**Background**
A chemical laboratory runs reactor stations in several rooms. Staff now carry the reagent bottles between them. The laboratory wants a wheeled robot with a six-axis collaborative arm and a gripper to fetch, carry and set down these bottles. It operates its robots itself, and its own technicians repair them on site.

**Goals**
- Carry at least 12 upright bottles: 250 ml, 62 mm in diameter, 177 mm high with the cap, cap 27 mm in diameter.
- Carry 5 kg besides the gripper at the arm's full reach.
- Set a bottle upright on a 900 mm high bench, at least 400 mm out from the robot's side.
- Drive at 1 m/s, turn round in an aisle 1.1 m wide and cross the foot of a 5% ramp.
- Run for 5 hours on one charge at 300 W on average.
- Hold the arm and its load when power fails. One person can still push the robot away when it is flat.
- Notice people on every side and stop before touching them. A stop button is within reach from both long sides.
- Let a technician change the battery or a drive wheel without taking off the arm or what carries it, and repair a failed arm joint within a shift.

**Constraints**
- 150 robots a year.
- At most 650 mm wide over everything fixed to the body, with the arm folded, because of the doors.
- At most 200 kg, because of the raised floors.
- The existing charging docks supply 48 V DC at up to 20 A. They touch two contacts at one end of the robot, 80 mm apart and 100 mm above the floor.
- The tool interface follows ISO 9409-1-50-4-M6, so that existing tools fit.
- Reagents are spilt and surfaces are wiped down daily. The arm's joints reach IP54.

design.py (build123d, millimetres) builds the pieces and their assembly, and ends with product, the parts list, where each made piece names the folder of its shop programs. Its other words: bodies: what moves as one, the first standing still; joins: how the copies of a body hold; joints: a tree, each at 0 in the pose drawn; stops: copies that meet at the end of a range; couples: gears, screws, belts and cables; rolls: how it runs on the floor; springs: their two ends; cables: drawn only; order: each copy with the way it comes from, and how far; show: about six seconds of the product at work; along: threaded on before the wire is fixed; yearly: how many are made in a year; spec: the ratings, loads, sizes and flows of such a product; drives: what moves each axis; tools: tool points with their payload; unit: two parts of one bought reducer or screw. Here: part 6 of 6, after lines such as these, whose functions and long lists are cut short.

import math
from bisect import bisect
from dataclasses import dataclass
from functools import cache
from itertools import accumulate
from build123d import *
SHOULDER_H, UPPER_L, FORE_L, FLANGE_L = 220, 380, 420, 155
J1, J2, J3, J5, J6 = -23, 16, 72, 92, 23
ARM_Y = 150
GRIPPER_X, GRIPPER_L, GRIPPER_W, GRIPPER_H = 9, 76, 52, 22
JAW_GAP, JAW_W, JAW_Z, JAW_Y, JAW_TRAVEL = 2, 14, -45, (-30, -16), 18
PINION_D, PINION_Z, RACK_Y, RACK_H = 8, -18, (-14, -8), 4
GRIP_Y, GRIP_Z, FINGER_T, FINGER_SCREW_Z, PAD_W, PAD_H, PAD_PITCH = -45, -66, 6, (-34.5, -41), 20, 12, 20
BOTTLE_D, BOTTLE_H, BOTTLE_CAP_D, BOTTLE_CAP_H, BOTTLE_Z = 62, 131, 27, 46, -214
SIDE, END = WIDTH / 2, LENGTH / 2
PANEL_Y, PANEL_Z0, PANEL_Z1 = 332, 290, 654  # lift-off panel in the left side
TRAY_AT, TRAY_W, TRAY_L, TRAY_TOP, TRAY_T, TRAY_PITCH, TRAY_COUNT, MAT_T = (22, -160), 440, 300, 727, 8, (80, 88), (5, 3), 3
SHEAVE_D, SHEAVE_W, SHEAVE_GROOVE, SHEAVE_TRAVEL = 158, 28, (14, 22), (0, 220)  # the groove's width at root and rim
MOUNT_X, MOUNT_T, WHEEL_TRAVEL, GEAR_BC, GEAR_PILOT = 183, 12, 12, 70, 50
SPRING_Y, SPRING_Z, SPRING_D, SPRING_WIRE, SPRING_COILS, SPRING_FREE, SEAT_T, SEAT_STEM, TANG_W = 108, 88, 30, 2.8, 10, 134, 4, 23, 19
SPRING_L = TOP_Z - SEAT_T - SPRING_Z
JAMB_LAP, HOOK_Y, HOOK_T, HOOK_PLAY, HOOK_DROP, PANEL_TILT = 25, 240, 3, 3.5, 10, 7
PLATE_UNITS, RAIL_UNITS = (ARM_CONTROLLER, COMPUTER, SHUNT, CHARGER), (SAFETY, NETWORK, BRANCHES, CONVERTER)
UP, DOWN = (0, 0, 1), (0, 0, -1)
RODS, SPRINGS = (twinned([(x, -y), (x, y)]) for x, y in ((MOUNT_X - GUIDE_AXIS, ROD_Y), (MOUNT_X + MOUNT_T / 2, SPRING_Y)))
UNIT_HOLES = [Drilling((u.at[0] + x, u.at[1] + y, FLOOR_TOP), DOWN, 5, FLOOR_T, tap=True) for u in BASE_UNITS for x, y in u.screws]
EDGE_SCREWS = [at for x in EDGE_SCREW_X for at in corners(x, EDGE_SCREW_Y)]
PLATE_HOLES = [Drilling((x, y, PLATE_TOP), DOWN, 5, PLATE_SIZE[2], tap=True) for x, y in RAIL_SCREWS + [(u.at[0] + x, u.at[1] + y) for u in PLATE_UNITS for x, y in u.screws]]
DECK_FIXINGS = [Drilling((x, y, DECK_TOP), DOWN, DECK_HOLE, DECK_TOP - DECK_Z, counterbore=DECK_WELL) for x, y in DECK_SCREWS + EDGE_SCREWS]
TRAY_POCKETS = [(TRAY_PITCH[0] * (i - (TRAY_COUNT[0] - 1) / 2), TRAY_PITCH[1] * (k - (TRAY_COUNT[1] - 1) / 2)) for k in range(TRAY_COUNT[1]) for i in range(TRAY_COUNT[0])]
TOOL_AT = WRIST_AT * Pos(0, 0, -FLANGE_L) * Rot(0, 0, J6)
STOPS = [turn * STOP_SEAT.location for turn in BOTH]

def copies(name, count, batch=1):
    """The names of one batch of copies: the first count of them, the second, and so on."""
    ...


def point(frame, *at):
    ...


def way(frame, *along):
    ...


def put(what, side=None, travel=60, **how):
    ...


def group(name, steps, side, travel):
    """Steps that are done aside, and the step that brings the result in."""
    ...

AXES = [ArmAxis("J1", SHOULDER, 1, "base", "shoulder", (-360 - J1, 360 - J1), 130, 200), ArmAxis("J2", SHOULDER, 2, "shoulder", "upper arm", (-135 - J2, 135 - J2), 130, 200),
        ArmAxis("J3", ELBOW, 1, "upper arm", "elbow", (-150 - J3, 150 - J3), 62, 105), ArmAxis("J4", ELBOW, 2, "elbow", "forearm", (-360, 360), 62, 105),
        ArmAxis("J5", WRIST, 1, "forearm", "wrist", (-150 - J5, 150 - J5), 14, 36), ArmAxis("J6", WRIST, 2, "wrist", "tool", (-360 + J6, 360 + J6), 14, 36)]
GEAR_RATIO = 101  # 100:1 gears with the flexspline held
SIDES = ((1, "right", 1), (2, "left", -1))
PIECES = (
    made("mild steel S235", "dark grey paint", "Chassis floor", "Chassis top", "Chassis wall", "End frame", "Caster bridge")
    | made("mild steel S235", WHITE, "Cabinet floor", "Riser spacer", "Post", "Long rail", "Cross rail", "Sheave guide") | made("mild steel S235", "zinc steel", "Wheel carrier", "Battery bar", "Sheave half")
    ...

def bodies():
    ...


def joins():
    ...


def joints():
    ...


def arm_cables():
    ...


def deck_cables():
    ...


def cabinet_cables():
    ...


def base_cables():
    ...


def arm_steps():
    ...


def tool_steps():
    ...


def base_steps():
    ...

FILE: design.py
def cabinet_steps():
    left, right = (-1, 0, 0), (1, 0, 0)
    unit_screws = copies("Unit screw", len(UNIT_HOLES) + 2)[-2:] + copies("Controller screw", len(PLATE_HOLES) - 2)
    frame = [put("Cabinet floor-1"), put(copies("Riser spacer", 6), DOWN), put("Front riser-1", DOWN), put("Rear riser-1", DOWN), put(copies("Post", 4), UP), put(copies("Long rail", 2), UP), put(copies("Cross rail", 3), UP),
             put("Sheave guide-1", right, 20), *group("sheave", [put("Sheave bolt-1"), *(put(name, left) for name in ("Sheave half-2", "Sheave half-1", "Sheave bobbin-1"))], right, 30),
             put("Thick washer-5", left, 20), put("Sheave nut-1", left, 20),
             put(["Start button-1", "Pilot lamp-1"], left, 90), put(["Panel nut-3", "Lamp nut-1"], right, 40),
             put("Conduit anchor-1", right, 20), put(copies("Anchor screw", 2), right, 20), put("Shell seal-1", in_place="wound")]
    plate = [put("Electrical plate-1"), put([f"{u.name}-1" for u in PLATE_UNITS] + ["Mounting rail-1"], UP), put(unit_screws, UP, 20), put([f"{u.name}-1" for u in RAIL_UNITS], UP)]
    shell = [put("Front shell-1"), put("Jamb-1", right, 20), put("Rear shell-1", (0, 1, 0)),
             *group("rim", [put("Shell rim-1"), put(copies("Clinch nut", len(EDGE_SCREWS)), DOWN, 10)], UP, 20), put(copies("Magnet catch", 4), right, 20), put("Sounder-1", (0, 1, 0), 20),
             put(copies("Fan screw", 4), (0, 1, 0), 40), put("Fan-1", (0, -1, 0), 40), put("Finger guard-1", (0, -1, 0), 20), put(copies("Lock nut", 4), (0, -1, 0), 20),
             put("Reset button-1", (0, 1, 0)), put("Panel nut-7", (0, -1, 0), 40)]
    for k, at in enumerate(STOPS, 1):
        shell += [put(f"Stop well-{k}", way(at, *DOWN), 40), put(f"Stop button-{k}", way(at), 80), put(f"Panel nut-{k}", way(at, *DOWN), 40), put(f"Rubber band-{k}", (0, (-1) ** k, 0), 760)]
    panel = [put("Side panel-1"), put(copies("Panel hook", 2), right, 20), put(["Flush pull-1", "Radio-1"], left, 25), put(copies("Radio screw", 2), right, 20)]
    return [*group("frame", frame, UP, 60), put(copies("Riser bolt", 6), UP, 70), put(copies("Plate spacer", 4), UP, 20), *group("shell", shell, UP, 450),
            {"group": "electrical plate", "steps": plate}, put("@electrical plate", path=[[0, 0, 72], [-450, 0, 0]]), put(copies("Plate screw", 4), path=[[0, 0, 200], [-450, 0, 0]]),
            put("Deck-1", UP, 20), put(copies("Deck screw", len(DECK_FIXINGS)), UP, 30), put(["Arm grommet-1", "Radio grommet-1"] + copies("Antenna", 2) + copies("Foot dowel", 2), UP, 25), put("Conduit liner-1", UP, 30),
            put("Foot disc-1", UP, 20), put(copies("Disc screw", 4), UP, 30), *group("arm", arm_steps(), UP, 40), put(copies("Foot bolt", 4), path=[[0, 0, -100], [-450, 0, 0]]),
            put("Deck cover-1", UP, 20), put(copies("Tray post", 4), UP, 20), put("Bottle tray-1", UP, 20), put(copies("Tray screw", 4), UP),
            {"group": "side panel", "steps": panel}, put("@side panel", turn={"at": [-SIDE, 0, PANEL_Z0], "axis": [0, -1, 0], "angle": PANEL_TILT}, path=[[0, 0, HOOK_DROP + 2], [-60, 0, 0]]),
            put([*copies("Lead wrap", 2), "Conduit tie-1"], in_place="tied")]


def pose(j1, j2, j3, j4, j5, j6):
    """Joint values for the arm at these angles from standing straight up."""
    return {"J1": j1 - J1, "J2": j2 - J2, "J3": j3 - J3, "J4": j4, "J5": j5 - J5, "J6": J6 - j6}


def over_pocket(k, lift):
    """The pose that holds the bottle upright, so high over the bottom of one of the tray's pockets."""
    x, y = TRAY_AT[0] + TRAY_POCKETS[k][0], TRAY_AT[1] + TRAY_POCKETS[k][1] - ARM_Y
    out, up = math.sqrt(x * x + y * y - GRIPPER_X**2) + GRIP_Y, MAT_T + lift - BOTTLE_Z + FLANGE_L - SHOULDER_H
    elbow = math.acos((out * out + up * up - UPPER_L**2 - FORE_L**2) / (2 * UPPER_L * FORE_L))
    shoulder = math.atan2(out, up) - math.atan2(FORE_L * math.sin(elbow), UPPER_L + FORE_L * math.cos(elbow))
    return pose(*map(math.degrees, (math.atan2(y, x) - math.asin(GRIPPER_X / math.hypot(x, y)), shoulder, elbow, 0, math.pi - shoulder - elbow)), 90)


product = {
    "name": "Laboratory mobile manipulator with a six-axis cobot arm",
    "yearly": 150,
    "pieces": PIECES,
    "bodies": bodies(),
    "joins": joins(),
    "joints": joints(),
    "stops": [{"joint": f"{side} suspension", "at": at, "between": pair} for k, side, _ in SIDES
              for at, pair in ((-WHEEL_TRAVEL, [f"Guide block-{2 * k}", "Chassis floor-1"]), (WHEEL_TRAVEL, [f"Wheel carrier-{k}", "Chassis top-1"]))]
    + [{"joint": "take-up.slide", "at": at, "between": ["Sheave bobbin-1", "Sheave guide-1"]} for at in SHEAVE_TRAVEL]
    + [{"joint": "right jaw", "at": JAW_TRAVEL, "between": ["Right jaw-1", "Gripper body-1"]}, {"joint": "right jaw", "at": -JAW_GAP, "between": ["Right jaw-1", "Left jaw-1"]}],
    "couples": [{"follows": f"{j.name} rotor", "drive": j.name, "ratio": GEAR_RATIO * (-1) ** j.copy, "between": [j.one("Wave generator"), j.one("Flexspline" if j.copy == 1 else "Circular spline")], "unit": True} for j in AXES]
    + [{"follows": "gripper pinion", "drive": "right jaw", "ratio": math.degrees(2 / PINION_D), "between": ["Gripper pinion-1", "Right jaw-1"], "unit": True},
       {"follows": "left jaw", "drive": "gripper pinion", "ratio": math.radians(PINION_D / 2), "between": ["Left jaw-1", "Gripper pinion-1"], "unit": True}],
    "drives": [{"joint": j.name, "by": [j.one("Stator"), j.one("Rotor")], "rated": j.rated, "peak": j.peak, "speed": 180, "brake": True} for j in AXES]
    + [{"joint": f"{side} wheel", "by": [f"Gearmotor-{k}", f"Gearmotor shaft-{k}"], "rated": 15, "peak": 40, "speed": 900, "brake": True} for k, side, _ in SIDES]
    + [{"joint": "right jaw", "by": ["Gripper body-1", "Gripper pinion-1"], "rated": 120, "peak": 200, "speed": 25, "brake": True}],  # both jaws together
    "tools": [{"on": "Tool flange-1", "at": point(TOOL_AT), "payload_kg": 5}],
    "springs": [{"copy": f"Wheel spring-{k + 1}", "from": ["base", [*at, SPRING_Z + SPRING_L]], "to": [f"{SIDES[k // 2][1]} carrier", [*at, SPRING_Z]]} for k, at in enumerate(SPRINGS)],
    "rolls": {"along": [0, 1, 0], "wheels": [[f"{side} wheel", f"Drive wheel-{k}"] for k, side, _ in SIDES] + [[f"caster wheel {k}", f"Caster wheel-{k}"] for k in range(1, 5)]},
    # The battery's leads (10 mm2, charging 6) and those of the charging contacts are single cores; every other cable holds both leads of what it feeds.
    # 48 V, 60 A: battery (BMS) plus > main fuse on its terminal > main switch > fuse box, whose minus bar leads back to the battery. Its 10 A way feeds the converter.
    # Charging, 20 A: contacts > lugs > charger > charge relay > charge fuse on the battery's charge terminal, and back by the minus bar. The navigation controller reads the BMS, and closes the relay only at the dock.
    #   The charge socket lies on the relay's battery side, so a hand charger wakes a pack that its BMS has cut off.
    # 48 V behind the main contactor, which closes once the precharge relay has filled the drives' capacitors: two wheel drives (20 A ways), each with one hybrid cable to its
    #   gearmotor, brake and encoder; arm controller (40 A way, 6 mm2, brake chopper across it) > foot socket > two pairs of 2.5 mm2 > shoulder power board
    #   > 15 A fuse, 1.5 mm2 > elbow power board > 5 A fuse, 0.5 mm2 > wrist power board, with bus and both torque-off lines beside it. J1 to J3 at rated torque and speed take 27 A.
    # Each power board drives its module's two motors (18, 10 and 3 A at peak, on 1.5, 0.75 and 0.25 mm2) and brakes, by one lead of five cores each, and reads both encoder heads;
    #   it makes 24 V, 2 A for brakes and logic, and at the wrist for the tool's socket too (1.45 A in all, the socket behind a resettable fuse).
    #   The output ring tells at power-up which turn the motor is in; the motor's ring gives the fine position.
    #   That is the arm's only supply: with the contactor open, its bridges, brake coils and gripper are dead, and the gripper's own brake keeps the bottle.
    #   The brake coils return through both torque-off lines' transistors, so a brake lifts only while its motor can hold. The teach buttons ask for hand guiding, with the drives on.
    #   Without power, someone who is caught is freed by rolling the base away, or by forcing a joint through its brake.
    # 24 V, 10 A: converter > branch fuses > safety controller (2 A), arm controller's logic (2), network switch (1), vision computer (3), fan (0.5), radio (0.5), release battery (0.5) and navigation
    #   controller (4), which feeds and reads the wheel drives' logic, the scanners' range data, edge sensors, light bars, start button and pilot lamp. The camera hangs on the vision computer, through the conduit.
    # 24 V reserve, 0.6 A for an hour: release battery > key switch > both wheel brakes, so that a flat robot can be pushed. The key's second contact makes the safety controller take torque off.
    # Stop circuit, in two channels: both stop buttons and both scanners' OSSD pairs > safety controller > torque-off of both wheel drives and of the arm, and the sounder.
    #   The drives ramp down first, then torque goes off and the brakes hold. A scanner's stop ends by itself. A button's also opens the contactor, whose mirror contact is read back,
    #   and stays until the button is pulled and the reset button, wired to the safety controller, is pressed and let go.
    #   The safety controller reads both wheels' safety encoders and, through the OSSD leads, picks the scanners' fields by speed: 0.65 m up to 1.26 m/s, 0.2 m up to 0.3 m/s,
    #   and at under 0.05 m/s the station's field, which leaves the bench out. It stops a robot that is faster than its field.
    "cables": base_cables() + cabinet_cables() + deck_cables() + arm_cables(),
    "order": base_steps() + cabinet_steps() + tool_steps(),
    "show": [{"move": pose(-40, 5, 75, 35, 80, 150), "seconds": 1}, {"move": over_pocket(2, 110), "seconds": 1.1}, {"move": over_pocket(2, 45), "seconds": 0.3}, {"move": over_pocket(2, 0.5), "seconds": 0.4},
             {"move": {"right jaw": 14}, "seconds": 0.4}, {"move": {"right jaw": 0}, "seconds": 0.4}, {"move": over_pocket(2, 45), "seconds": 0.3},
             {"move": over_pocket(2, 160) | {"roll": 500}, "seconds": 1.3}, {"move": pose(J1, J2, J3, 0, J5, J6), "seconds": 1.2}],
    "spec": {"grams": 159000, "volts": 48, "watts": 300, "run_hours": 5, "mates": [["Tool flange-1", "PCD 50"]]},
}
